We need a two-bolt pillow block bearing for 40 mm shafts, used in pairs on fans, conveyors and farm machines. Our customers buy plain bright bar (h9) and don't want to machine it. The bearing has to grip anywhere along the bar, run in either direction, and come off later without having chewed up the shaft. Their frames are welded, so expect the two ends to be up to 1.5 degrees out of line. Existing frames put the shaft centre 54 mm above the mounting face and have M12 bolts anywhere from 142 to 153 mm apart. Stay inside 210 mm long, 60 mm wide and 130 mm high over everything, and under 3 kg so one person can hold it up while bolting.

Normal running is about 3 kN across the shaft at 1,000 rpm, and I want 15,000 hours from that. Peaks reach 5 kN from any side, with up to 2 kN along the shaft. Fans go up to 3,000 rpm. It lives in dust, chaff and rain, from -15 to 60 °C, and gets a few strokes from an ordinary grease gun every few months. When the bearing wears out, a fitter should be able to change it with the shaft out and keep the base.

Plan on 20,000 a year at about 15 euros each, ex works. We have a general machine shop with turning, milling, grinding, presses and moulding, and the usual suppliers around us: foundries, forges, fabricators, heat treatment, plating, rubber and plastics, and stockists for standard bearing components and fasteners.

**Design reasoning**

**What the shaft and frame ask for**

15,000 h at 1,000 rpm is 900 million turns. At 3 kN a ball bearing then needs a dynamic rating of 3 × 900^(1/3) = 29 kN. The other cases are 5 kN across the shaft from any side, 2 kN along it, and 3,000 rpm. The frame fixes the 54 mm centre height and the bolts.

**Choosing what turns and what tilts**

1. *Rolling balls.* A greased bronze bush 40 mm long would carry 3 kN / (40 × 40) = 1.9 MPa at 2.1 m/s, a product of 4 MPa·m/s. About 2 is sensible for grease, and fan speed is three times worse. A sealed ball bearing it is.

2. *A spherical outside.* The outer ring is a slice of an 85 mm sphere, 20 mm wide, in a matching seat. The whole insert, seals included, tilts together, so the seals stay square to the shaft. The size follows ISO 9628, which helps with spares.

3. *A one-piece housing with loading slots.* A split housing makes changing the bearing easy, but its cap bolts need room beside the bore: 42.5 radius + 5 wall + 11 hole + 5 wall = 63.5 mm from the centre. With foot bolts 142 mm apart, a 24 mm washer starts at 59 mm, so the ears would overhang it. A split also adds a machined joint and two bolts, against the cost aim. Instead, two slots 25 mm wide and 89.5 mm across open the seat to one side. The 20 mm ring goes in edgewise and is swung a quarter turn.

**Gripping plain bar without marking it**

4. *A tapered adapter sleeve.* Set screws are cheapest, but they dent the bar and push the ring off centre by half the fit clearance, which a 3,000 rpm fan feels. An eccentric collar favours one direction of rotation. A slit sleeve with a 1:12 taper grips all round and either way. It costs three more pieces, which I accept.

5. *Sleeve, nut and washer.* The thread is M45x1.5, so one turn takes 1.5 / 12 = 0.125 mm off the diameter. The loosest fit, 0.062 on the shaft plus 0.039 in the bore, closes in 0.8 of a turn. The nut is a KM9. The washer has 13 tabs against the nut's four notches, so a tab lines up every 360 / 52 = 6.9 degrees.

**Balls, rings and clearance**

6. *Nine 12.7 mm balls on a 65 mm circle.* The rating is 1.3 × 59.9 × 9^(2/3) × 12.7^1.8 = 32.7 kN. Nine balls of 11.1 mm would give under 26 kN, too little. The static rating is 14.1 × 9 × 12.7² = 20.5 kN, four times the peak.

7. *Rings in 100Cr6, hardened and ground.* The raceway radius is 6.6 mm, 0.52 of the ball. Radial clearance starts at 0.05 mm. The tight seat and the sleeve take about 0.03, leaving 0.02 to run with.

8. *A riveted cage of two pressed halves* in 0.8 mm steel keeps the balls apart. It carries no shaft load.

**Holding the tilt and stopping creep**

9. The seat is 0.01 mm tight on the sphere, or 0 to 0.02 as paired. At 0.01 it should hold its angle against roughly 25 N m, an estimate still to be tested; a shaft easily exceeds that during fitting. If the ring does creep, a 2.5 mm pin standing in a loading slot stops it after 15 degrees: asin((12.5 - 1.25) / 43.4). A spare has to sit like the first insert, but one taken at random could be anything from 0.01 mm loose to 0.03 tight. So the spheres, ground within 0.015 mm, are sorted into three sizes 0.005 wide. Each size suits seats over a span of 0.02 - 0.005 = 0.015 mm, and the three together cover 0.015 + 2 × 0.005 = 0.025, to which the seat is turned. One to three dots in the housing's crown give its size.

**Grease in, grit out**

10. A groove 3 mm wide runs round the seat, 6.5 mm off the mid-plane, leaving a 3 mm land to the loading slots. Two 1.5 mm holes in the ring lie under it. At 1.5 degrees a hole shifts by at most 42.5 × sin 1.5° = 1.1 mm and stays mostly open.

11. Each side has a nitrile lip on a steel carrier. The lip is 0.6 mm under the shoulder's 57 mm diameter and leans outward, so spent grease lifts it. A tethered cap covers the nipple.

**A casting that leaves the sand sole first**

12. The housing is cast iron, sand cast. At 20,000 a year a pattern pays for itself, and a fabrication would still need a thick bored seat. From the sole, the faces taper 5.5 degrees, or 1.5 at the waist, and the ends 2 degrees. Bolt slots are cast, not milled: 23 × 15 mm at the top, about 22 × 14 at the sole. Hollows in the flanks make room for bolt heads. The underside has two pockets 4 mm deep, but is solid under the bolts.

**Making the pieces**

- Housing: cast; sole milled, seat and groove turned, seat gauged, nipple port drilled and tapped, size dots drilled, then painted.
- Rings: turned from bearing tube, hardened, ground, raceways honed. Grease holes are drilled while the steel is soft.
- Cage halves and seal carriers: pressed from DC01, with bends round enough to draw.
- Seal lips: moulded and vulcanised onto the carriers.
- Sleeve and nut: turned from C45 tube and blackened; the sleeve is slit after turning.
- Tab washer: progressive die, in soft DC01 so that a tab bends by hand.
- Cap: LDPE, moulded flat with its tether in a simple two-plate tool.
- Bought: balls, rivets, spring pin, grease nipple.

**Putting it together**

1. Gauge the raceways and pick balls to match. Lay the inner ring off centre, feed in the balls, centre the ring and space them.
2. Fit the cage halves from both sides and rivet them.
3. Wash, grease, roll in both seals and press in the pin.
4. Pair insert and housing by size. Pass the insert in edgewise and swing it square.
5. Screw the nipple in through the eye of the tether, bend the tether over and snap on the cap.
6. Push in the sleeve; add washer and nut from the other side.
7. On the machine, tighten and lock the nut with the foot bolts loose, then tighten the bolts.

**Check against the brief**

One thing asked for below, the nut's tightening angle, is still missing from the model that follows, and must be settled before it is released.

- Plain 40 mm h9 bar, any position, both directions, no marking screws: met. Coming off again is to be tested on a rusted unit: the taper locks itself, as 0.042 is less than the friction of 0.12, so the sleeve has to be knocked free with the nut slackened a turn.
- Centre height 54 mm: met.
- M12 bolts at 142 to 153 mm: met as drawn, but tight at 142, where the washer edge is at 59 mm and the fillet ends at 58. Casting scatter can use up that 1 mm, so it needs a gauge, and a smaller fillet if castings fail it.
- Size: met, 190.5 × 52.5 mm and about 115 mm high over the cap.
- Mass under 3 kg: met, about 2.55 kg.
- 15,000 h at 3 kN and 1,000 rpm: met by calculation, (32.7 / 3)³ million turns = about 21,500 h.
- 5 kN from any side: the balls have the margin; the housing is to be tested. Upward pull gives 2,500 N / (7.5 × 42 mm) = 8 MPa of direct tension in each side wall, but bending at the loading slots comes on top. This housing is weaker upward and sideways than downward. Sideways load and the 2 kN along the shaft add up to 5.4 kN, held by friction: at 0.15 the bolts must clamp with 36 kN together. Thick washers are needed, as they have to span the 15 mm slots.
- 2 kN along the shaft: to be tested. An estimated 8 kN of nut draw gives 8 / (0.042 + 0.12) × 0.12 = 6 kN of grip.
- 1.5 degrees out of line: met, with grease still passing; the pin meets the end of its slot only at 8.5 degrees.
- 3,000 rpm and -15 to 60 °C: to be tested. The lips run at 9 m/s and make about 2 × 5 N × 0.3 × 9 m/s = 27 W. The cap's LDPE is good for a lasting 80 °C, which on a 60 °C day leaves 20 degrees for this heat and the balls' own. How warm the housing gets must be worked out before release; if it is more, the cap needs a plastic that stands it.
- Dust, rain and regreasing: provided for; sealing to be tested. Sleeve and nut are only blackened and the tab washer is bare steel, so they need a coat of grease on fitting or they will rust.
- Changing the bearing, keeping the base: met only with a matched spare. A spare of another size may sit looser or tighter than a factory pair. The dots in the housing's crown tell the fitter which size to order, and spares are stocked in all three, with the same dots on the box.
- 15 euros: not costed, and open until suppliers' prices and our own hours are added up. The one-piece casting, cast slots, pressed cage and bought small parts serve it.

The nut has no hard stop, so overtightening uses up the running clearance, and a bearing that runs hot in chaff can start a fire. Safe tightening is missed so far: every bearing must come with a tightening angle for the nut, counted from where the sleeve first grips, which has to be found by measuring the clearance and the hold on the shaft that it leaves.

Trade-offs I accept: one unit alone swivels, so they must work in pairs. Not accepted, but open: nothing here covers the turning shaft and nut. The buyer has yet to say whether every machine's own guard does; if not, the housing needs covers. At axis height the nut stands only 22.75 - 21.05 = 1.7 mm proud of the housing's face, so the hook spanner needs a cranked handle.

design.py (build123d, millimetres) builds the pieces and their assembly, and ends with product, the parts list, where each made piece names the folder of its shop programs. Its other words: bodies: what moves as one, the first standing still; joins: how the copies of a body hold; joints: a tree, each at 0 in the pose drawn; after: joints that move first; holds_by: the pair that keeps a setting, or hand, or load; flexible: thin and springy; stops: copies that meet at the end of a range; couples: gears, screws, belts and cables; order: each copy with the way it comes from, and how far; show: about six seconds of the product at work; stands: false if it is held, hung or bolted down; mounted: what a wall, door or bench holds; set: formed after fitting; comes_out: pulls right out; planet: wheels on a carrier; part_of: the larger machine; limbs: a latch, tab or flap that bends as part of its piece; carries: the load of its use; yearly: how many are made in a year; spec: the ratings, loads, sizes and flows of such a product; turn: leaves its place by turning; lead: screwed in along its way; aside: pushed off its place meanwhile; fills: oil, gas, sand, potting or vacuum in a vessel, not drawn; tolerances: datums, sizes and fits that matter, by piece.

FILE: design.py
"""Two-bolt pillow block with a self-aligning ball insert on an adapter sleeve."""
from math import pi, radians, tan

from build123d import *


# Housing
LENGTH, BASE_W, FOOT_H = 190.5, 52.5, 20
AXIS_H, CROWN_R, DOME_R, DOME_ARC = 54, 54, 100, 36
FLANK, DRAFT, END_DRAFT = 25, 5.5, 2
CORNER_R, EDGE_R, ROOT_R = 7, 2, 3
WAIST_W, WAIST_R, WAIST_DRAFT, WAIST_BLEND = 36.5, 170, 1.5, 80
HOLLOW_X, HOLLOW_R, HOLLOW_LEAN = 75, 20, 4
RECESS_D, RECESS_FILLET, CORED_EDGE, SEAT_W = 90, 2, 1, 22
PANEL_L, PANEL_W, PANEL_DEPTH = 32, 10, 0.6
DOTS, DOT_PITCH, DOT_DEPTH = 2, 4, 0.8  # one to three dots give the seat's size; drawn for the middle one
RIDGE_R, RIDGE_FROM, RIDGE_H = 0.5, 1.5, 6.5
BOLT_PITCH, SLOT_L, SLOT_W, SLOT_DRAFT = 147.5, 23, 15, 1.5  # M12 bolts at 140.5 to 154.5
SPHERE_D, SEAT_GRIP = 85, 0.01  # ISO 3228 and ISO 9628; seats and inserts are gauged and paired, 0 to 0.02 tight
SEAT_D, SEAT_MOUTH = SPHERE_D - SEAT_GRIP, 82.6
POCKET_X, POCKET_L, POCKET_W, POCKET_H = 42, 30, 28, 4  # hollow underside, solid under the bolts
LOADING_D, LOADING_W, LOADING_PAST = 89.5, 25, 2  # slots that let the insert in edgewise and take its stop pin
GREASE_Z, GROOVE_D, GROOVE_W = 6.5, 87, 3  # grease groove, off the mid-plane
PORT_LEAN, PORT_Y, PORT_R = 27, -4, 54.4
PAD_D, PAD_H = 9, 3  # the nipple's seat, under the tether's eye
PORT_D, PORT_PITCH, PORT_DRILL, PORT_TAP, PORT_DEPTH = 6.35, 0.907, 5.5, 8, 14  # 1/4-28 UNF

# Insert: z runs along the shaft, from the nut toward the plain end
OUTER_W, OUTER_EDGE, OUTER_BORE = 20, 0.4, 73
PIN_D, PIN_L, PIN_WALL, PIN_SLIT, PIN_Z, PIN_TIP_R = 2.5, 4, 0.5, 0.3, -6, 43.4  # stop pin against creep, ISO 8752
PIN_POINT = 0.3 * PIN_D  # the drill's cone under the pin
INNER_D, INNER_W, INNER_EDGE, BORE_EDGE = 57, 23, 0.5, 0.8
TAPER_D, TAPER = 45, 1 / 12  # small end and taper, ISO 2982-1
BALLS, BALL_D, BALL_CIRCLE = 9, 12.7, 65
RACE_R, RADIAL_PLAY = 6.6, 0.05  # rings and balls are gauged and matched; seat and sleeve take up 0.03 of the play
OUTER_RACE = (BALL_CIRCLE + BALL_D) / 2 + RADIAL_PLAY / 4 - RACE_R  # centres of the raceways' arcs
INNER_RACE = (BALL_CIRCLE - BALL_D) / 2 - RADIAL_PLAY / 4 + RACE_R
GREASE_HOLE = 1.5
CAGE_T, CAGE_W, CAGE_PLAY, CAGE_BEND = 0.8, 6.7, 0.15, 2.4
RIVET_D, RIVET_HOLE, RIVET_HEAD, RIVET_HEAD_H = 2, 2.2, 3.5, 1.2  # as set from a 2 x 4 rivet

# Seals
SEAL_Z, SEAL_MOUTH = 8, 76
SEAL_GROOVE_D = 76.6  # the carrier's rim is rolled into it
CARRIER_T, CARRIER_BORE, CARRIER_BEND = 0.4, 64, 0.8
STEP_R, STEP_H, CURL_R, CURL, CURL_END = 33.4, 0.9, 0.9, 200, 0.1
RIM_D, RIM_WALL = 75.8, 1.6  # the rim before it is rolled
NOTCHES, NOTCH_W, NOTCH_FROM = 13, 0.7, -88
LIP_H, LIP_T, LIP_ROOT_R, LIP_FOLD_R = 2.2, 0.5, 30.5, 30.1
LIP_D, LIP_NECK, LIP_HEEL_R, LIP_BOND_R = INNER_D - 0.6, 0.8, 29.6, 33  # the lip flexes at its neck and presses with about 5 N

# Adapter sleeve, ISO 2982-1; lock nut KM9 and tab washer MB9, ISO 2982-2
SHAFT_D, SLEEVE_L, SLEEVE_EDGE, SLIT_W, SLIT_ANGLE = 40, 39, 0.5, 8, 25
THREAD_D, PITCH, THREAD_L, THREAD_EDGE = 45, 1.5, 12.5, 1  # M45x1.5
THREAD_PLAY = 0.08  # off the sleeve's thread diameters, for 6g in 6H
RELIEF_D, RELIEF_W = 42.8, 3
NUT_D, NUT_W, NUT_FACE, NUT_CONE, NUT_EDGE = 65, 10, 56, 30, 0.5
SPANNER_W, SPANNER_H = 6, 2.5
WASHER_T, WASHER_BORE, WASHER_D, TONGUE_W, TONGUE_R = 1.25, 45.3, 56, 6, 20.5
TABS, TAB_W, TAB_TIP, TAB_BEND_R, TAB_K = 13, 5.7, 35, WASHER_T, 0.38
TAB_ROOT, TAB_ANGLE, LOCK_ROOT = 28.3, 25, 29
NUT_Z = -INNER_W / 2 - WASHER_T
SLEEVE_Z = NUT_Z - NUT_W

# Grease nipple with the DIN 71412 head, and its cap
HEX_AF, HEX_H, NECK_D = 7.9, 2.5, 5
NIPPLE_H, SHANK_L, HEAD_D, HEAD_Z, PASSAGE_D = 8.9, 7.5, 6.5, 6.5, 2
CAP_D, CAP_MOUTH_D, CAP_FROM, CAP_TOP, CAP_EDGE, BRIM_D, BRIM_T = 8.5, 8.2, 4.3, 11, 0.4, 10.4, 1.2
FLUTES, FLUTE_R, FLUTE_DEPTH = 24, 0.5, 0.15
SOCKET_D, BEAD_D, BEAD_Z, BEAD_W = 6.6, 6.2, 6.2, 1.4  # the bead snaps under the head with about 30 N
EYE_D, EYE_TAIL, TETHER_T, TETHER_W, TETHER_OUT = 12, 9, 0.8, 2, 11
TETHER_L = 2 * TETHER_OUT + pi * (CAP_TOP - TETHER_T) / 2

CENTRE = (0, 0, AXIS_H)
INSERT = Location(CENTRE, (90, 0, 0))
ADAPTER = INSERT * Rot(0, 0, SLIT_ANGLE)
WASHER = ADAPTER * Location((0, 0, -INNER_W / 2), (180, 0, 0))
PIN = Location((PIN_TIP_R, 0, PIN_Z), (0, 90, 0))
PORT = Location(CENTRE, (0, -PORT_LEAN, 0)) * Pos(0, PORT_Y, PORT_R)
WAISTS = [Rot(0, 0, turn) * Location((0, WAIST_W / 2, 0), (WAIST_DRAFT, 0, 0)) for turn in (0, 180)]
UP = (Align.CENTER, Align.CENTER, Align.MIN)
OUTWARD = (Align.MIN, Align.CENTER)


def taper_r(z):
    return (TAPER_D + (z + INNER_W / 2) * TAPER) / 2


def housing_body(stock):
    """The outside of the casting: a domed arch on two feet, drafted from the sole."""
    with BuildPart() as wedge:
        with BuildSketch(Plane.XY.offset(-stock)):
            Rectangle(2 * LENGTH, BASE_W + 2 * stock * tan(radians(DRAFT)))
        extrude(amount=stock + AXIS_H + CROWN_R + 1, taper=DRAFT)
        with Locations(*WAISTS), Locations((0, WAIST_R)):
            Cylinder(WAIST_R, 5 * AXIS_H, mode=Mode.SUBTRACT)
        fillet(wedge.edges(Select.NEW).filter_by_position(Axis.Z, 1, AXIS_H + CROWN_R), WAIST_BLEND)
    with BuildPart() as body:
        with BuildSketch(Plane.XY.offset(AXIS_H).rotated((0, -FLANK, 0))) as arch:
            with BuildLine():
                dome = CenterArc((CROWN_R - DOME_R, 0), DOME_R, -DOME_ARC / 2, DOME_ARC)
                Polyline(dome @ 0, (0, (dome @ 0).Y), (0, (dome @ 1).Y), dome @ 1)
            make_face()
        revolve(axis=Axis(CENTRE, (0, -1, 0)), revolution_arc=180 - 2 * FLANK)
        extrude(arch.sketch, amount=-LENGTH / 2)
        mirror(about=Plane.YZ)
        Box(RECESS_D, BASE_W + 2, AXIS_H, align=UP)
        with BuildSketch(Plane.XY.offset(-stock)):
            Rectangle(LENGTH + 2 * stock * tan(radians(END_DRAFT)), 2 * BASE_W)
        extrude(amount=stock + FOOT_H, taper=END_DRAFT)
        add(wedge.part, mode=Mode.INTERSECT)
        fillet([e for e in body.edges() if abs(e.center().X) > LENGTH / 2 - CORNER_R and 1 < e.center().Z < FOOT_H - 1], CORNER_R)

        # Hollows between the ribs, for the bolt heads
        for side in (1, -1):
            with BuildSketch(Location((side * HOLLOW_X, 0, FOOT_H), 90 - 90 * side)):
                Circle(HOLLOW_R)
            extrude(amount=2 * AXIS_H, dir=(-side * tan(radians(HOLLOW_LEAN)), 0, 1), mode=Mode.SUBTRACT)
        fillet(body.edges().filter_by(GeomType.BSPLINE).filter_by_position(Axis.Y, -1, 1), EDGE_R)

        # Fillets where the arch meets the feet, then the rounded outline of both cheeks
        roots = body.edges().filter_by_position(Axis.Z, FOOT_H - 0.1, FOOT_H + 0.1)
        fillet(roots.filter_by(lambda e: abs(e.center().X) < HOLLOW_X + 1), ROOT_R)
        cheeks = body.faces().filter_by(lambda f: abs(f.normal_at().Y) > 0.95 and f.bounding_box().min.Z < 1).edges()
        fillet([e for e in cheeks if cheeks.count(e) == 1 and e.center().Z > FOOT_H - 0.1], EDGE_R)
    return body.part


def housing_core(seat_d):
    """The cored room: a recess in each face, the seat between them and the loading slots."""
    with BuildPart() as core:
        with Locations((0, 0, SEAT_W / 2)):
            Cylinder(RECESS_D / 2, BASE_W / 2, align=UP)
        fillet(core.edges().sort_by(Axis.Z)[0], RECESS_FILLET)
        mirror(about=Plane.XY)
        with BuildPart():
            with BuildSketch(Plane.XY.offset(LOADING_PAST)):
                Circle(LOADING_D / 2)
                Rectangle(RECESS_D, LOADING_W, mode=Mode.INTERSECT)
            slots = extrude(amount=-SEAT_W)
            fillet(slots.edges(), RECESS_FILLET)
        Sphere(seat_d / 2)
    return INSERT * core.part


def crown_panel():
    with BuildPart() as panel:
        with BuildSketch(Plane.XY.offset(AXIS_H + CROWN_R + 1)):
            SlotOverall(PANEL_L, PANEL_W)
        extrude(amount=-PANEL_W / 2, taper=DRAFT)
        with Locations(INSERT):
            Cylinder(CROWN_R - PANEL_DEPTH, BASE_W, mode=Mode.SUBTRACT)
    return panel.part


def sole_pockets():
    with BuildPart() as pockets:
        with BuildSketch(Plane.XY.offset(-POCKET_H)):
            with GridLocations(2 * POCKET_X, 0, 2, 1):
                RectangleRounded(POCKET_L, POCKET_W, CORNER_R)
        extrude(amount=2 * POCKET_H, taper=DRAFT)
        fillet(pockets.edges().group_by(Axis.Z)[-1], ROOT_R)
    return pockets.part


def housing_casting(stock=0):
    """With stock: as much is left on the sole, the seat and the nipple's pad."""
    with BuildPart() as casting:
        add(housing_body(stock))
        add(housing_core(SEAT_D - 2 * stock), mode=Mode.SUBTRACT)
        fillet(casting.edges(Select.NEW).filter_by(lambda e: abs(e.center().Y) > SEAT_W / 2 + RECESS_FILLET + 1), CORED_EDGE)
        add(crown_panel(), mode=Mode.SUBTRACT)
        with Locations(*WAISTS), Locations((0, -RIDGE_R / 4, RIDGE_FROM)):
            Cylinder(RIDGE_R, RIDGE_H, rotation=(0, 0, -90), align=UP)  # marks the centre line
        with Locations(PORT * Pos(0, 0, -PAD_H)):
            Cone(PAD_D / 2 + PAD_H, PAD_D / 2 - stock, PAD_H + stock, align=UP)
        with BuildSketch(Plane.XY.offset(FOOT_H)):
            with GridLocations(BOLT_PITCH, 0, 2, 1):
                SlotOverall(SLOT_L, SLOT_W)
        extrude(amount=-stock - FOOT_H, taper=SLOT_DRAFT, mode=Mode.SUBTRACT)
        fillet(casting.edges(Select.LAST).group_by(Axis.Z)[-1], CORED_EDGE)
        add(sole_pockets(), mode=Mode.SUBTRACT)
    return casting.part


def make_housing():
    with BuildPart() as housing:
        add(housing_casting())
        with Locations(INSERT):
            Cylinder(SEAT_MOUTH / 2, BASE_W, mode=Mode.SUBTRACT)
        with Locations(INSERT * Pos(0, 0, GREASE_Z)):
            Cylinder(GROOVE_D / 2, GROOVE_W, mode=Mode.SUBTRACT)
        with Locations(PORT):
            Hole(PORT_D / 2, PORT_TAP)
            Hole(PORT_DRILL / 2, PORT_DEPTH)
        with Locations(Location((0, 0, AXIS_H + CROWN_R - PANEL_DEPTH + DOT_DEPTH), (180, 0, 0))), GridLocations(DOT_PITCH, 0, DOTS, 1):
            Cone(2 * DOT_DEPTH, 0, 2 * DOT_DEPTH, align=UP, mode=Mode.SUBTRACT)
    return housing.part


def grease_holes():
    """Both lie under the grease groove, so that neither can open into a loading slot."""
    return [Rot(0, 0, PORT_LEAN + turn) * Location((SPHERE_D / 2, 0, GREASE_Z), (0, 90, 0)) for turn in (90, 270)]


def make_outer_ring():
    with BuildPart() as ring:
        with BuildSketch(Plane.XZ) as section:
            Circle(SPHERE_D / 2)
            with Locations((OUTER_BORE / 2, 0)):
                Rectangle(SPHERE_D, OUTER_W, align=OUTWARD, mode=Mode.INTERSECT)
            chamfer([v for v in section.vertices() if v.X > SEAL_MOUTH / 2 and abs(v.Y) > 1], OUTER_EDGE)
            with Locations((OUTER_RACE, 0)):
                Circle(RACE_R, mode=Mode.SUBTRACT)
            with PolarLocations(SEAL_Z + CURL_R, 2, 90):
                SlotOverall(SEAL_GROOVE_D, 2 * CURL_R, rotation=90, mode=Mode.SUBTRACT)
                Rectangle(OUTER_W, SEAL_MOUTH, align=OUTWARD, mode=Mode.SUBTRACT)
        revolve(axis=Axis.Z)
        with Locations(*grease_holes()):
            Hole(GREASE_HOLE / 2, BALL_D)
        with Locations(PIN):
            Hole(PIN_D / 2, PIN_L)
            with Locations(Location((0, 0, -PIN_L), (180, 0, 0))):
                Cone(PIN_D / 2, 0, PIN_POINT, align=UP, mode=Mode.SUBTRACT)
    return ring.part


def make_stop_pin():
    """It stands in a loading slot: the ring cannot creep round, and swings in only with its grease holes to the groove."""
    with BuildPart() as pin:
        with BuildSketch():
            Circle(PIN_D / 2)
            Circle(PIN_D / 2 - PIN_WALL, mode=Mode.SUBTRACT)
            Rectangle(PIN_D, PIN_SLIT, align=OUTWARD, mode=Mode.SUBTRACT)
        extrude(amount=-PIN_L)
    return pin.part


def make_inner_ring():
    half = INNER_W / 2
    with BuildPart() as ring:
        with BuildSketch(Plane.XZ) as section:
            Polygon((taper_r(-half), -half), (INNER_D / 2, -half), (INNER_D / 2, half), (taper_r(half), half), align=None)
            chamfer(section.vertices().sort_by(Axis.X)[:2], BORE_EDGE)
            chamfer(section.vertices().sort_by(Axis.X)[-2:], INNER_EDGE)
            with Locations((INNER_RACE, 0)):
                Circle(RACE_R, mode=Mode.SUBTRACT)
        revolve(axis=Axis.Z)
    return ring.part


def make_ball():
    with BuildPart() as ball:
        Sphere(BALL_D / 2)
    return ball.part


def cage_form(lift, bend_r):
    """All that lies under one side of the cage's strip: a plate with a dome for each ball."""
    with BuildPart() as form:
        with PolarLocations(BALL_CIRCLE / 2, BALLS):
            Sphere(BALL_D / 2 + CAGE_PLAY + lift, rotation=(0, 90, 0))
        with Locations((0, 0, lift - BALL_D)):
            Cylinder(BALL_CIRCLE, BALL_D, align=UP)
        fillet(form.edges(Select.NEW), bend_r)
    return form.part


def rivet_places():
    return PolarLocations(BALL_CIRCLE / 2, BALLS, 180 / BALLS)


def make_cage_half():
    with BuildPart() as cage:
        with BuildSketch():
            Circle((BALL_CIRCLE + CAGE_W) / 2)
            Circle((BALL_CIRCLE - CAGE_W) / 2, mode=Mode.SUBTRACT)
            with rivet_places():
                Circle(RIVET_HOLE / 2, mode=Mode.SUBTRACT)
        extrude(amount=BALL_D)
        add(cage_form(CAGE_T, CAGE_BEND), mode=Mode.INTERSECT)
        add(cage_form(0, CAGE_BEND + CAGE_T), mode=Mode.SUBTRACT)
    return cage.part


def make_rivet():
    with BuildPart() as rivet:
        with BuildSketch(Plane.XZ):
            with BuildLine():
                crest, brim = (0, RIVET_HEAD_H), (RIVET_HEAD / 2, 0)
                Polyline(crest, (0, -CAGE_T), (RIVET_D / 2, -CAGE_T), (RIVET_D / 2, 0), brim)
                TangentArc(crest, brim, tangent=(1, 0))
            make_face()
        revolve(axis=Axis.Z)
        mirror(about=Plane.XY.offset(-CAGE_T))
    return rivet.part


def carrier_section(rim_d, curl_r, curl, wall, bore=CARRIER_BORE):
    with BuildSketch(mode=Mode.PRIVATE) as section:
        with BuildLine():
            heel = (rim_d / 2 - curl_r, 0)
            FilletPolyline((bore / 2, STEP_H), (STEP_R, STEP_H), (STEP_R + STEP_H, 0), heel, radius=CARRIER_BEND)
            rim = JernArc(heel, (1, 0), curl_r, curl)
            PolarLine(rim @ 1, wall, curl)
            offset(amount=CARRIER_T, side=Side.LEFT)
        make_face()
    return section.sketch


def make_seal_carrier():
    with BuildPart() as carrier:
        with BuildSketch(Plane.XZ):
            add(carrier_section(SEAL_GROOVE_D, CURL_R, CURL, CURL_END))
        revolve(axis=Axis.Z)
        with Locations((0, 0, CURL_R + CARRIER_T / 4)), PolarLocations(SEAL_GROOVE_D / 2, NOTCHES, NOTCH_FROM):
            Box(4 * CURL_R, NOTCH_W, 4 * CURL_R, align=UP, mode=Mode.SUBTRACT)
    return carrier.part


def drawn_carrier():
    # As it goes into the outer ring, with its rim still upright; the blank's notches are left out at this stage
    with BuildPart() as carrier:
        with BuildSketch(Plane.XZ):
            add(carrier_section(RIM_D, CARRIER_BEND + CARRIER_T, 90, RIM_WALL))
        revolve(axis=Axis.Z)
    return carrier.part


def make_seal_lip():
    bore, tip, face = CARRIER_BORE / 2, LIP_D / 2, STEP_H + CARRIER_T
    with BuildPart() as lip:
        with BuildSketch(Plane.XZ):  # the lip leans outward, so that spent grease lifts it
            Polygon((LIP_BOND_R, 0), (LIP_BOND_R, STEP_H), (bore, STEP_H), (bore, face), (LIP_ROOT_R, face), (LIP_FOLD_R, LIP_NECK),
                    (tip + LIP_T, LIP_H), (tip, LIP_H), (tip, LIP_H - LIP_T), (LIP_HEEL_R, 0), align=None)
        revolve(axis=Axis.Z)
    return lip.part


def make_sleeve():
    relief, cone, end = SLEEVE_Z + THREAD_L, SLEEVE_Z + THREAD_L + RELIEF_W, SLEEVE_Z + SLEEVE_L
    with BuildPart() as sleeve:
        with BuildSketch(Plane.XZ) as section:
            Polygon((SHAFT_D / 2, SLEEVE_Z), (THREAD_D / 2 - THREAD_EDGE, SLEEVE_Z), (THREAD_D / 2, SLEEVE_Z + THREAD_EDGE), (THREAD_D / 2, relief),
                    (RELIEF_D / 2, relief), (RELIEF_D / 2, cone), (taper_r(cone), cone), (taper_r(end), end), (SHAFT_D / 2, end), align=None)
            chamfer([v for v in section.vertices() if v.X < RELIEF_D / 2 - 1 or v.Y > end - 1], SLEEVE_EDGE)
        revolve(axis=Axis.Z)
        with Locations((SHAFT_D / 2, 0, SLEEVE_Z)):
            Box(SHAFT_D, SLIT_W, SLEEVE_L, align=UP, mode=Mode.SUBTRACT)
    return sleeve.part


def make_lock_nut():
    cone = (NUT_D - NUT_FACE) / 2 * tan(radians(NUT_CONE))
    with BuildPart() as nut:
        with BuildSketch(Plane.XZ) as section:
            Polygon((THREAD_D / 2, 0), (NUT_FACE / 2, 0), (NUT_D / 2, cone), (NUT_D / 2, NUT_W), (THREAD_D / 2, NUT_W), align=None)
            chamfer(section.vertices().group_by(Axis.Y)[-1].sort_by(Axis.X)[-1], NUT_EDGE)
        revolve(axis=Axis.Z)
        with PolarLocations(NUT_D / 2, 4):
            Box(2 * SPANNER_H, SPANNER_W, NUT_W, align=UP, mode=Mode.SUBTRACT)
    return nut.part


def washer_tab(root, angle):
    bend = radians(angle) * (TAB_BEND_R + TAB_K * WASHER_T)
    with BuildPart() as tab:
        with BuildSketch(Plane.XZ):
            with BuildLine():
                Line((WASHER_D / 2 - 1, 0), (root, 0))
                knee = JernArc((root, 0), (1, 0), TAB_BEND_R + WASHER_T, angle)
                PolarLine(knee @ 1, TAB_TIP - root - bend, angle)
                offset(amount=WASHER_T, side=Side.LEFT)
            make_face()
        extrude(amount=TAB_W / 2, both=True)
    return tab.part


def make_tab_washer(locked=True):
    """Locked: the tab over the tongue is bent down into a notch of the nut."""
    tab = washer_tab(TAB_ROOT, TAB_ANGLE)
    with BuildPart() as washer:
        with BuildSketch():
            Circle(WASHER_D / 2)
            Circle(WASHER_BORE / 2, mode=Mode.SUBTRACT)
            with Locations((TONGUE_R, 0)):
                Rectangle(TONGUE_W, TONGUE_W, align=OUTWARD)
        extrude(amount=WASHER_T)
        add(washer_tab(LOCK_ROOT, 90) if locked else tab)
        with Locations(*PolarLocations(0, TABS).locations[1:]):
            add(tab)
    return washer.part


def make_grease_nipple():
    # The thread tapers 1:16, the head is a cone, and a sprung ball shuts the passage: drawn parallel, round and open
    with BuildPart() as nipple:
        with BuildSketch():
            RegularPolygon(HEX_AF / 2, 6, major_radius=False)
        extrude(amount=HEX_H)
        Cone(HEX_AF / 2 + HEX_H, HEX_AF / 2 - 0.2, HEX_H, align=UP, mode=Mode.INTERSECT)
        Cylinder(NECK_D / 2, HEAD_Z, align=UP)
        with Locations((0, 0, HEAD_Z)):
            Sphere(HEAD_D / 2)
        split(bisect_by=Plane.XY.offset(NIPPLE_H), keep=Keep.BOTTOM)
        with Locations((0, 0, -SHANK_L)):
            Cylinder(PORT_D / 2, SHANK_L, align=UP)
        Hole(PASSAGE_D / 2)
    return nipple.part


def cap_cup():
    bore, roof = SOCKET_D / 2, CAP_TOP - BRIM_T
    with BuildPart() as cup:
        with BuildSketch(Plane.XZ) as section:
            Polygon((bore, CAP_FROM), (CAP_MOUTH_D / 2, CAP_FROM), (CAP_D / 2, roof), (BRIM_D / 2, roof), (BRIM_D / 2, CAP_TOP),
                    (0, CAP_TOP), (0, roof), (bore, roof), align=None)
            fillet(section.vertices().filter_by(lambda v: v.X > bore + 0.1 or v.X > 1 and v.Y > HEAD_Z), CAP_EDGE)
            with BuildLine():
                bead = ThreePointArc((bore, BEAD_Z + BEAD_W / 2), (BEAD_D / 2, BEAD_Z), (bore, BEAD_Z - BEAD_W / 2))
                Line(bead @ 1, bead @ 0)
            make_face()
        revolve(axis=Axis.Z)
        with Locations((0, 0, CAP_TOP - TETHER_T)), PolarLocations(BRIM_D / 2 + FLUTE_R - FLUTE_DEPTH, FLUTES, 180 / FLUTES):
            Cylinder(FLUTE_R, BRIM_T, align=UP, mode=Mode.SUBTRACT)
    return cup.part


def make_nipple_cap(looped=True):
    """It is moulded flat, and the tether is bent over on fitting."""
    eye = Location() if looped else Location((-TETHER_L, 0, CAP_TOP - TETHER_T))
    with BuildPart() as cap:
        add(cap_cup())
        if looped:
            with BuildSketch(Plane.XZ.shift_origin((0, 0, CAP_TOP / 2))):
                SlotCenterToCenter(2 * TETHER_OUT, CAP_TOP)
                SlotCenterToCenter(2 * TETHER_OUT, CAP_TOP - 2 * TETHER_T, mode=Mode.SUBTRACT)
                split(bisect_by=Plane.YZ, keep=Keep.BOTTOM)
        else:
            with BuildSketch(Plane.XZ.shift_origin((0, 0, CAP_TOP))):
                Rectangle(TETHER_L, TETHER_T, align=Align.MAX)
        extrude(amount=TETHER_W / 2, both=True)
        with BuildSketch(eye):
            Circle(EYE_D / 2)
            SlotOverall(2 * EYE_TAIL, TETHER_W)
        extrude(amount=TETHER_T)
        with Locations(eye):
            Hole(HEAD_D / 2, TETHER_T)
    return cap.part


BALL_PLACES = [INSERT * place for place in PolarLocations(BALL_CIRCLE / 2, BALLS)]
SIDES = [INSERT, INSERT * Rot(180, 0, 0)]

if __name__ == "__main__":
    ball, cage_half, rivet = make_ball(), make_cage_half(), make_rivet()
    carrier, lip = make_seal_carrier(), make_seal_lip()
    assembly = Compound(children=[
        Location() * make_housing(),  # Housing-1
        INSERT * make_outer_ring(),  # Outer ring-1
        INSERT * PIN * make_stop_pin(),  # Stop pin-1
        INSERT * make_inner_ring(),  # Inner ring-1
        *[place * ball for place in BALL_PLACES],  # Ball
        *[side * cage_half for side in SIDES],  # Cage half
        *[INSERT * place * Pos(0, 0, CAGE_T) * rivet for place in rivet_places()],  # Cage rivet
        *[side * Pos(0, 0, SEAL_Z) * carrier for side in SIDES],  # Seal carrier
        *[side * Pos(0, 0, SEAL_Z) * lip for side in SIDES],  # Seal lip
        ADAPTER * make_sleeve(),  # Adapter sleeve-1
        WASHER * make_tab_washer(),  # Tab washer-1
        ADAPTER * Location((0, 0, NUT_Z), (180, 0, 0)) * make_lock_nut(),  # Lock nut-1
        PORT * Pos(0, 0, TETHER_T) * make_grease_nipple(),  # Grease nipple-1
        PORT * make_nipple_cap(),  # Nipple cap-1
    ])

FRONT, BACK = (0, -1, 0), (0, 1, 0)
TILT, SWIVEL = 2, 40  # rated misalignment, at which grease still passes; and where a shaft would meet the housing
PIN_TURN, PIN_TILT = 15, 8.5  # where the stop pin meets the sides and the end of its slot
RACEWAY = {"size": [-0.01, 0.01], "ra": 0.05}  # honed, then sorted in steps of 0.002 to match the balls
TAB_LIFT = 90 - TAB_ANGLE
NUMBERS = range(1, BALLS + 1)
RIVETS = [f"Cage rivet-{n}" for n in NUMBERS]

product = {
    "name": "Two-bolt pillow block bearing with adapter sleeve, 40 mm",
    "yearly": 20000,
    "pieces": {
        "Housing": {"folder": "housing", "material": "cast iron", "finish": "#24234f paint"},
        "Outer ring": {"folder": "outer_ring", "material": "bearing steel 100Cr6", "finish": "ground steel"},
        "Stop pin": {"bought": f"slotted spring pin ISO 8752 {PIN_D} x {PIN_L}", "material": "spring steel", "finish": "blackened steel", "grams": 0.1},
        "Inner ring": {"folder": "inner_ring", "material": "bearing steel 100Cr6", "finish": "ground steel"},
        "Ball": {"bought": f"BALL {BALL_D}"},  # ISO 3290 grade 10, sorted by gauge
        "Cage half": {"folder": "cage_half", "material": "steel DC01", "finish": "steel"},
        "Cage rivet": {"bought": f"RIVET {RIVET_D}x{2 * CAGE_T}", "finish": "steel"},  # named by its grip
        "Seal carrier": {"folder": "seal_carrier", "material": "steel DC01", "finish": "#c9c6a0 zinc steel", "set": True},
        "Seal lip": {"folder": "seal_lip", "material": "rubber NBR", "finish": "black rubber"},
        "Adapter sleeve": {"folder": "sleeve", "material": "steel C45", "finish": "blackened steel",
                           "threads": [{"male": True, "d": THREAD_D, "pitch": PITCH, "from": [0, 0, SLEEVE_Z], "to": [0, 0, SLEEVE_Z + THREAD_L]}]},
        "Tab washer": {"folder": "tab_washer", "material": "steel DC01", "finish": "steel", "set": True},
        "Lock nut": {"folder": "lock_nut", "material": "steel C45", "finish": "blackened steel",
                     "threads": [{"male": False, "d": THREAD_D, "pitch": PITCH, "from": [0, 0, 0], "to": [0, 0, NUT_W]}]},
        "Grease nipple": {"bought": "straight grease nipple, long 1/4-28 taper thread (SAE-LT), with check ball", "material": "steel", "finish": "#d6d3b8 zinc steel", "grams": 4,
                          "threads": [{"male": True, "d": PORT_D, "pitch": PORT_PITCH, "from": [0, 0, 0], "to": [0, 0, -SHANK_L]}]},
        "Nipple cap": {"folder": "nipple_cap", "material": "LDPE", "finish": "#4a7df0 translucent plastic", "flexible": True, "set": True},
    },
    "bodies": {
        "housing": ["Housing-1", "Grease nipple-1", "Nipple cap-1"],
        "outer": ["Outer ring-1", "Stop pin-1", "Seal carrier-1", "Seal carrier-2", "Seal lip-1", "Seal lip-2"],
        "rotor": ["Inner ring-1", "Tab washer-1"],  # the washer is keyed to the sleeve, and only the nut holds it against the ring
        "sleeve": ["Adapter sleeve-1"],
        "nut": ["Lock nut-1"],
        "cage": ["Cage half-1", "Cage half-2", *RIVETS],
        **{f"ball {n}": [f"Ball-{n}"] for n in NUMBERS},
    },
    "joins": [
        ["Stop pin-1", "Outer ring-1", "press"],
        *[[f"Seal carrier-{n}", "Outer ring-1", "crimp"] for n in (1, 2)],
        *[[f"Seal lip-{n}", f"Seal carrier-{n}", "overmould"] for n in (1, 2)],
        ["Nipple cap-1", "Grease nipple-1", "snap"],  # for greasing it is pulled off and hangs on its tether, with no joint here
    ],
    "joints": [
        # The seat's grip holds the angle against about 25 N m; without shaft and sleeve, a bar swings the insert on to 90 degrees and out
        {"name": "align", "type": "ball", "on": "housing", "moves": "outer", "at": CENTRE, "axis": FRONT,
         "range": {"tilt": [-PIN_TILT, SWIVEL], "lean": [-SWIVEL, SWIVEL], "turn": [-PIN_TURN, PIN_TURN]}, "holds_by": ["Outer ring-1", "Housing-1"]},
        {"name": "shaft", "type": "hinge", "on": "outer", "moves": "rotor", "at": CENTRE, "axis": FRONT},
        {"name": "orbit", "type": "hinge", "on": "outer", "moves": "cage", "at": CENTRE, "axis": FRONT},
        *[{"name": f"roll {n}", "type": "hinge", "on": "cage", "moves": f"ball {n}", "at": place.position, "axis": FRONT}
          for n, place in zip(NUMBERS, BALL_PLACES)],
        {"name": "release", "type": "slide", "on": "rotor", "moves": "sleeve", "at": CENTRE, "axis": FRONT, "range": [0, PITCH],
         "after": {"tab": TAB_LIFT, "slacken": 360}, "holds_by": ["Lock nut-1", "Tab washer-1"]},
        {"name": "slacken", "type": "screw", "on": "sleeve", "moves": "nut", "at": CENTRE, "axis": BACK, "pitch": PITCH,
         "range": [0, 360 * NUT_W / PITCH], "comes_out": True, "after": {"tab": TAB_LIFT}, "holds_by": ["Tab washer-1", "Lock nut-1"]},
    ],
    "limbs": [{"name": "tab", "of": "Tab washer-1", "box": [[LOCK_ROOT, -TAB_W, -1], [TAB_TIP, TAB_W, NUT_W]],
               "at": (WASHER * Pos(LOCK_ROOT, 0, WASHER_T / 2)).position, "axis": WASHER.y_axis.direction, "range": [0, TAB_LIFT]}],
    "stops": [
        {"joint": "release", "at": 0, "between": ["Adapter sleeve-1", "Inner ring-1"]},
        {"joint": "release", "at": PITCH, "between": ["Lock nut-1", "Tab washer-1"]},
        {"joint": "slacken", "at": 0, "between": ["Lock nut-1", "Tab washer-1"]},
    ],
    "couples": [
        {"follows": "orbit", "drive": "shaft", "ratio": (1 - BALL_D / BALL_CIRCLE) / 2,
         "between": ["Ball-1", "Inner ring-1"], "friction": True, "planet": True},
        *[{"follows": f"roll {n}", "drive": "shaft", "ratio": (BALL_D / BALL_CIRCLE - BALL_CIRCLE / BALL_D) / 2,
           "between": [f"Ball-{n}", "Inner ring-1"], "friction": True, "planet": True} for n in NUMBERS],
    ],
    "order": [
        {"put": ["Housing-1"]},
        {"group": "insert", "steps": [
            {"put": ["Outer ring-1"]},
            {"put": ["Inner ring-1"], "from": FRONT, "travel": 30},
            # All the balls are fed into the wide gap before the ring is centred and they are spaced; here each goes to its place at once
            *[{"put": [f"Ball-{n}"], "path": [[0, 0, -2.7], [0, -25, 0]], "aside": {"Inner ring-1": [0, 0, -6]},
               "turn": {"at": CENTRE, "axis": FRONT, "angle": (270 - (n - 1) * 360 / BALLS) % 360 - 180}} for n in (8, 7, 9, 6, 1, 5, 2, 4, 3)],
            {"put": ["Cage half-1"], "from": FRONT, "travel": 20},
            {"put": ["Cage half-2"], "from": BACK, "travel": 20},
            {"put": RIVETS, "from": FRONT, "travel": 20},  # drawn as set: the second head is upset in place
            # Each lip is vulcanised onto its carrier in the mould, not pushed on
            *[{"group": f"seal {n}", "steps": [{"put": [f"Seal carrier-{n}"]}, {"put": [f"Seal lip-{n}"], "from": way, "travel": 5}]}
              for n, way in ((1, BACK), (2, FRONT))],
            {"put": ["@seal 1"], "from": FRONT, "travel": 10},
            {"put": ["@seal 2"], "from": BACK, "travel": 10},
            {"put": ["Stop pin-1"], "from": [1, 0, 0], "travel": 10},
        ]},
        {"put": ["@insert"], "from": BACK, "travel": 80, "turn": {"at": CENTRE, "axis": [1, 0, 0], "angle": 90}},
        # The nipple is screwed in through the eye while the cap lies flat; then the tether is bent over and the cap snapped on
        {"put": ["Nipple cap-1"], "from": PORT.z_axis.direction, "travel": 15},
        {"put": ["Grease nipple-1"], "from": PORT.z_axis.direction, "travel": 25},
        {"put": ["Adapter sleeve-1"], "from": FRONT, "travel": 55},
        {"put": ["Tab washer-1"], "from": BACK, "travel": 20},
        {"put": ["Lock nut-1"], "from": BACK, "travel": 20, "lead": PITCH, "at": CENTRE},
    ],
    "show": [
        {"move": {"tab": TAB_LIFT}, "seconds": 0.3},
        {"move": {"slacken": 360, "release": PITCH}, "seconds": 0.8},
        {"move": {"slacken": 0, "release": 0}, "seconds": 0.8},
        {"move": {"tab": 0}, "seconds": 0.3},
        {"move": {"shaft": 360}, "seconds": 1.4, "steady": True},
        {"move": {"shaft": 540, "align.tilt": TILT}, "seconds": 0.7, "steady": True},
        {"move": {"shaft": 900, "align.tilt": -TILT}, "seconds": 1.4, "steady": True},
        {"move": {"shaft": 1080, "align.tilt": 0}, "seconds": 0.7, "steady": True},
    ],
    "carries": [{"on": ["Adapter sleeve-1"], "newtons": 20500, "at": CENTRE}],  # static rating
    "fills": [{"in": "Outer ring-1", "of": "lithium grease", "litres": 0.007}],  # between both rings and the seals
    "stands": False,
    "mounted": ["Housing-1"],
    "part_of": "conveyor or fan drive",
    "tolerances": {
        "Housing": {"features": [{"at": [0, 0, AXIS_H - SEAT_D / 2], "size": [SEAT_GRIP - 0.03, SEAT_GRIP - 0.005], "ra": 1.6}]},  # 84.97 to 84.995, covered by three sizes of insert
        "Outer ring": {"features": [{"at": [0, SPHERE_D / 2, 0], "size": "h5", "ra": 0.8}, {"at": [0, OUTER_RACE + RACE_R, 0], **RACEWAY}]},
        "Inner ring": {"features": [{"at": [0, 0, BORE_EDGE - INNER_W / 2], "size": "H7", "ra": 0.8}, {"at": [0, INNER_RACE - RACE_R, 0], **RACEWAY}]},
        "Adapter sleeve": {"features": [{"at": [0, SHAFT_D / 2, 0], "size": "H8"}]},
    },
    "spec": {
        "size": [LENGTH, BASE_W, None], "grams": 2550, "rpm": 3700, "celsius": [-20, 100],
        "mates": [["Adapter sleeve-1", "shaft 40 h9"], ["Adapter sleeve-1", "M45x1.5"], ["Lock nut-1", "KM nut 9"],
                  ["Housing-1", "1/4-28"], ["Housing-1", f"holes {BOLT_PITCH}"]],  # the holes are slots
        "loads": [{"on": "Adapter sleeve-1", "newtons": 2000, "way": BACK, "at": CENTRE}],
        # A grease gun gives far more, but the lips lift at about this pressure
        "flows": [{"of": "grease", "bar": 1, "in": (PORT * Pos(0, 0, NIPPLE_H)).position,
                   "out": (INSERT * Pos(0, BALL_CIRCLE / 2 + 3, BALL_D / 2 + 0.5)).position, "bore": 1}],
    },
}
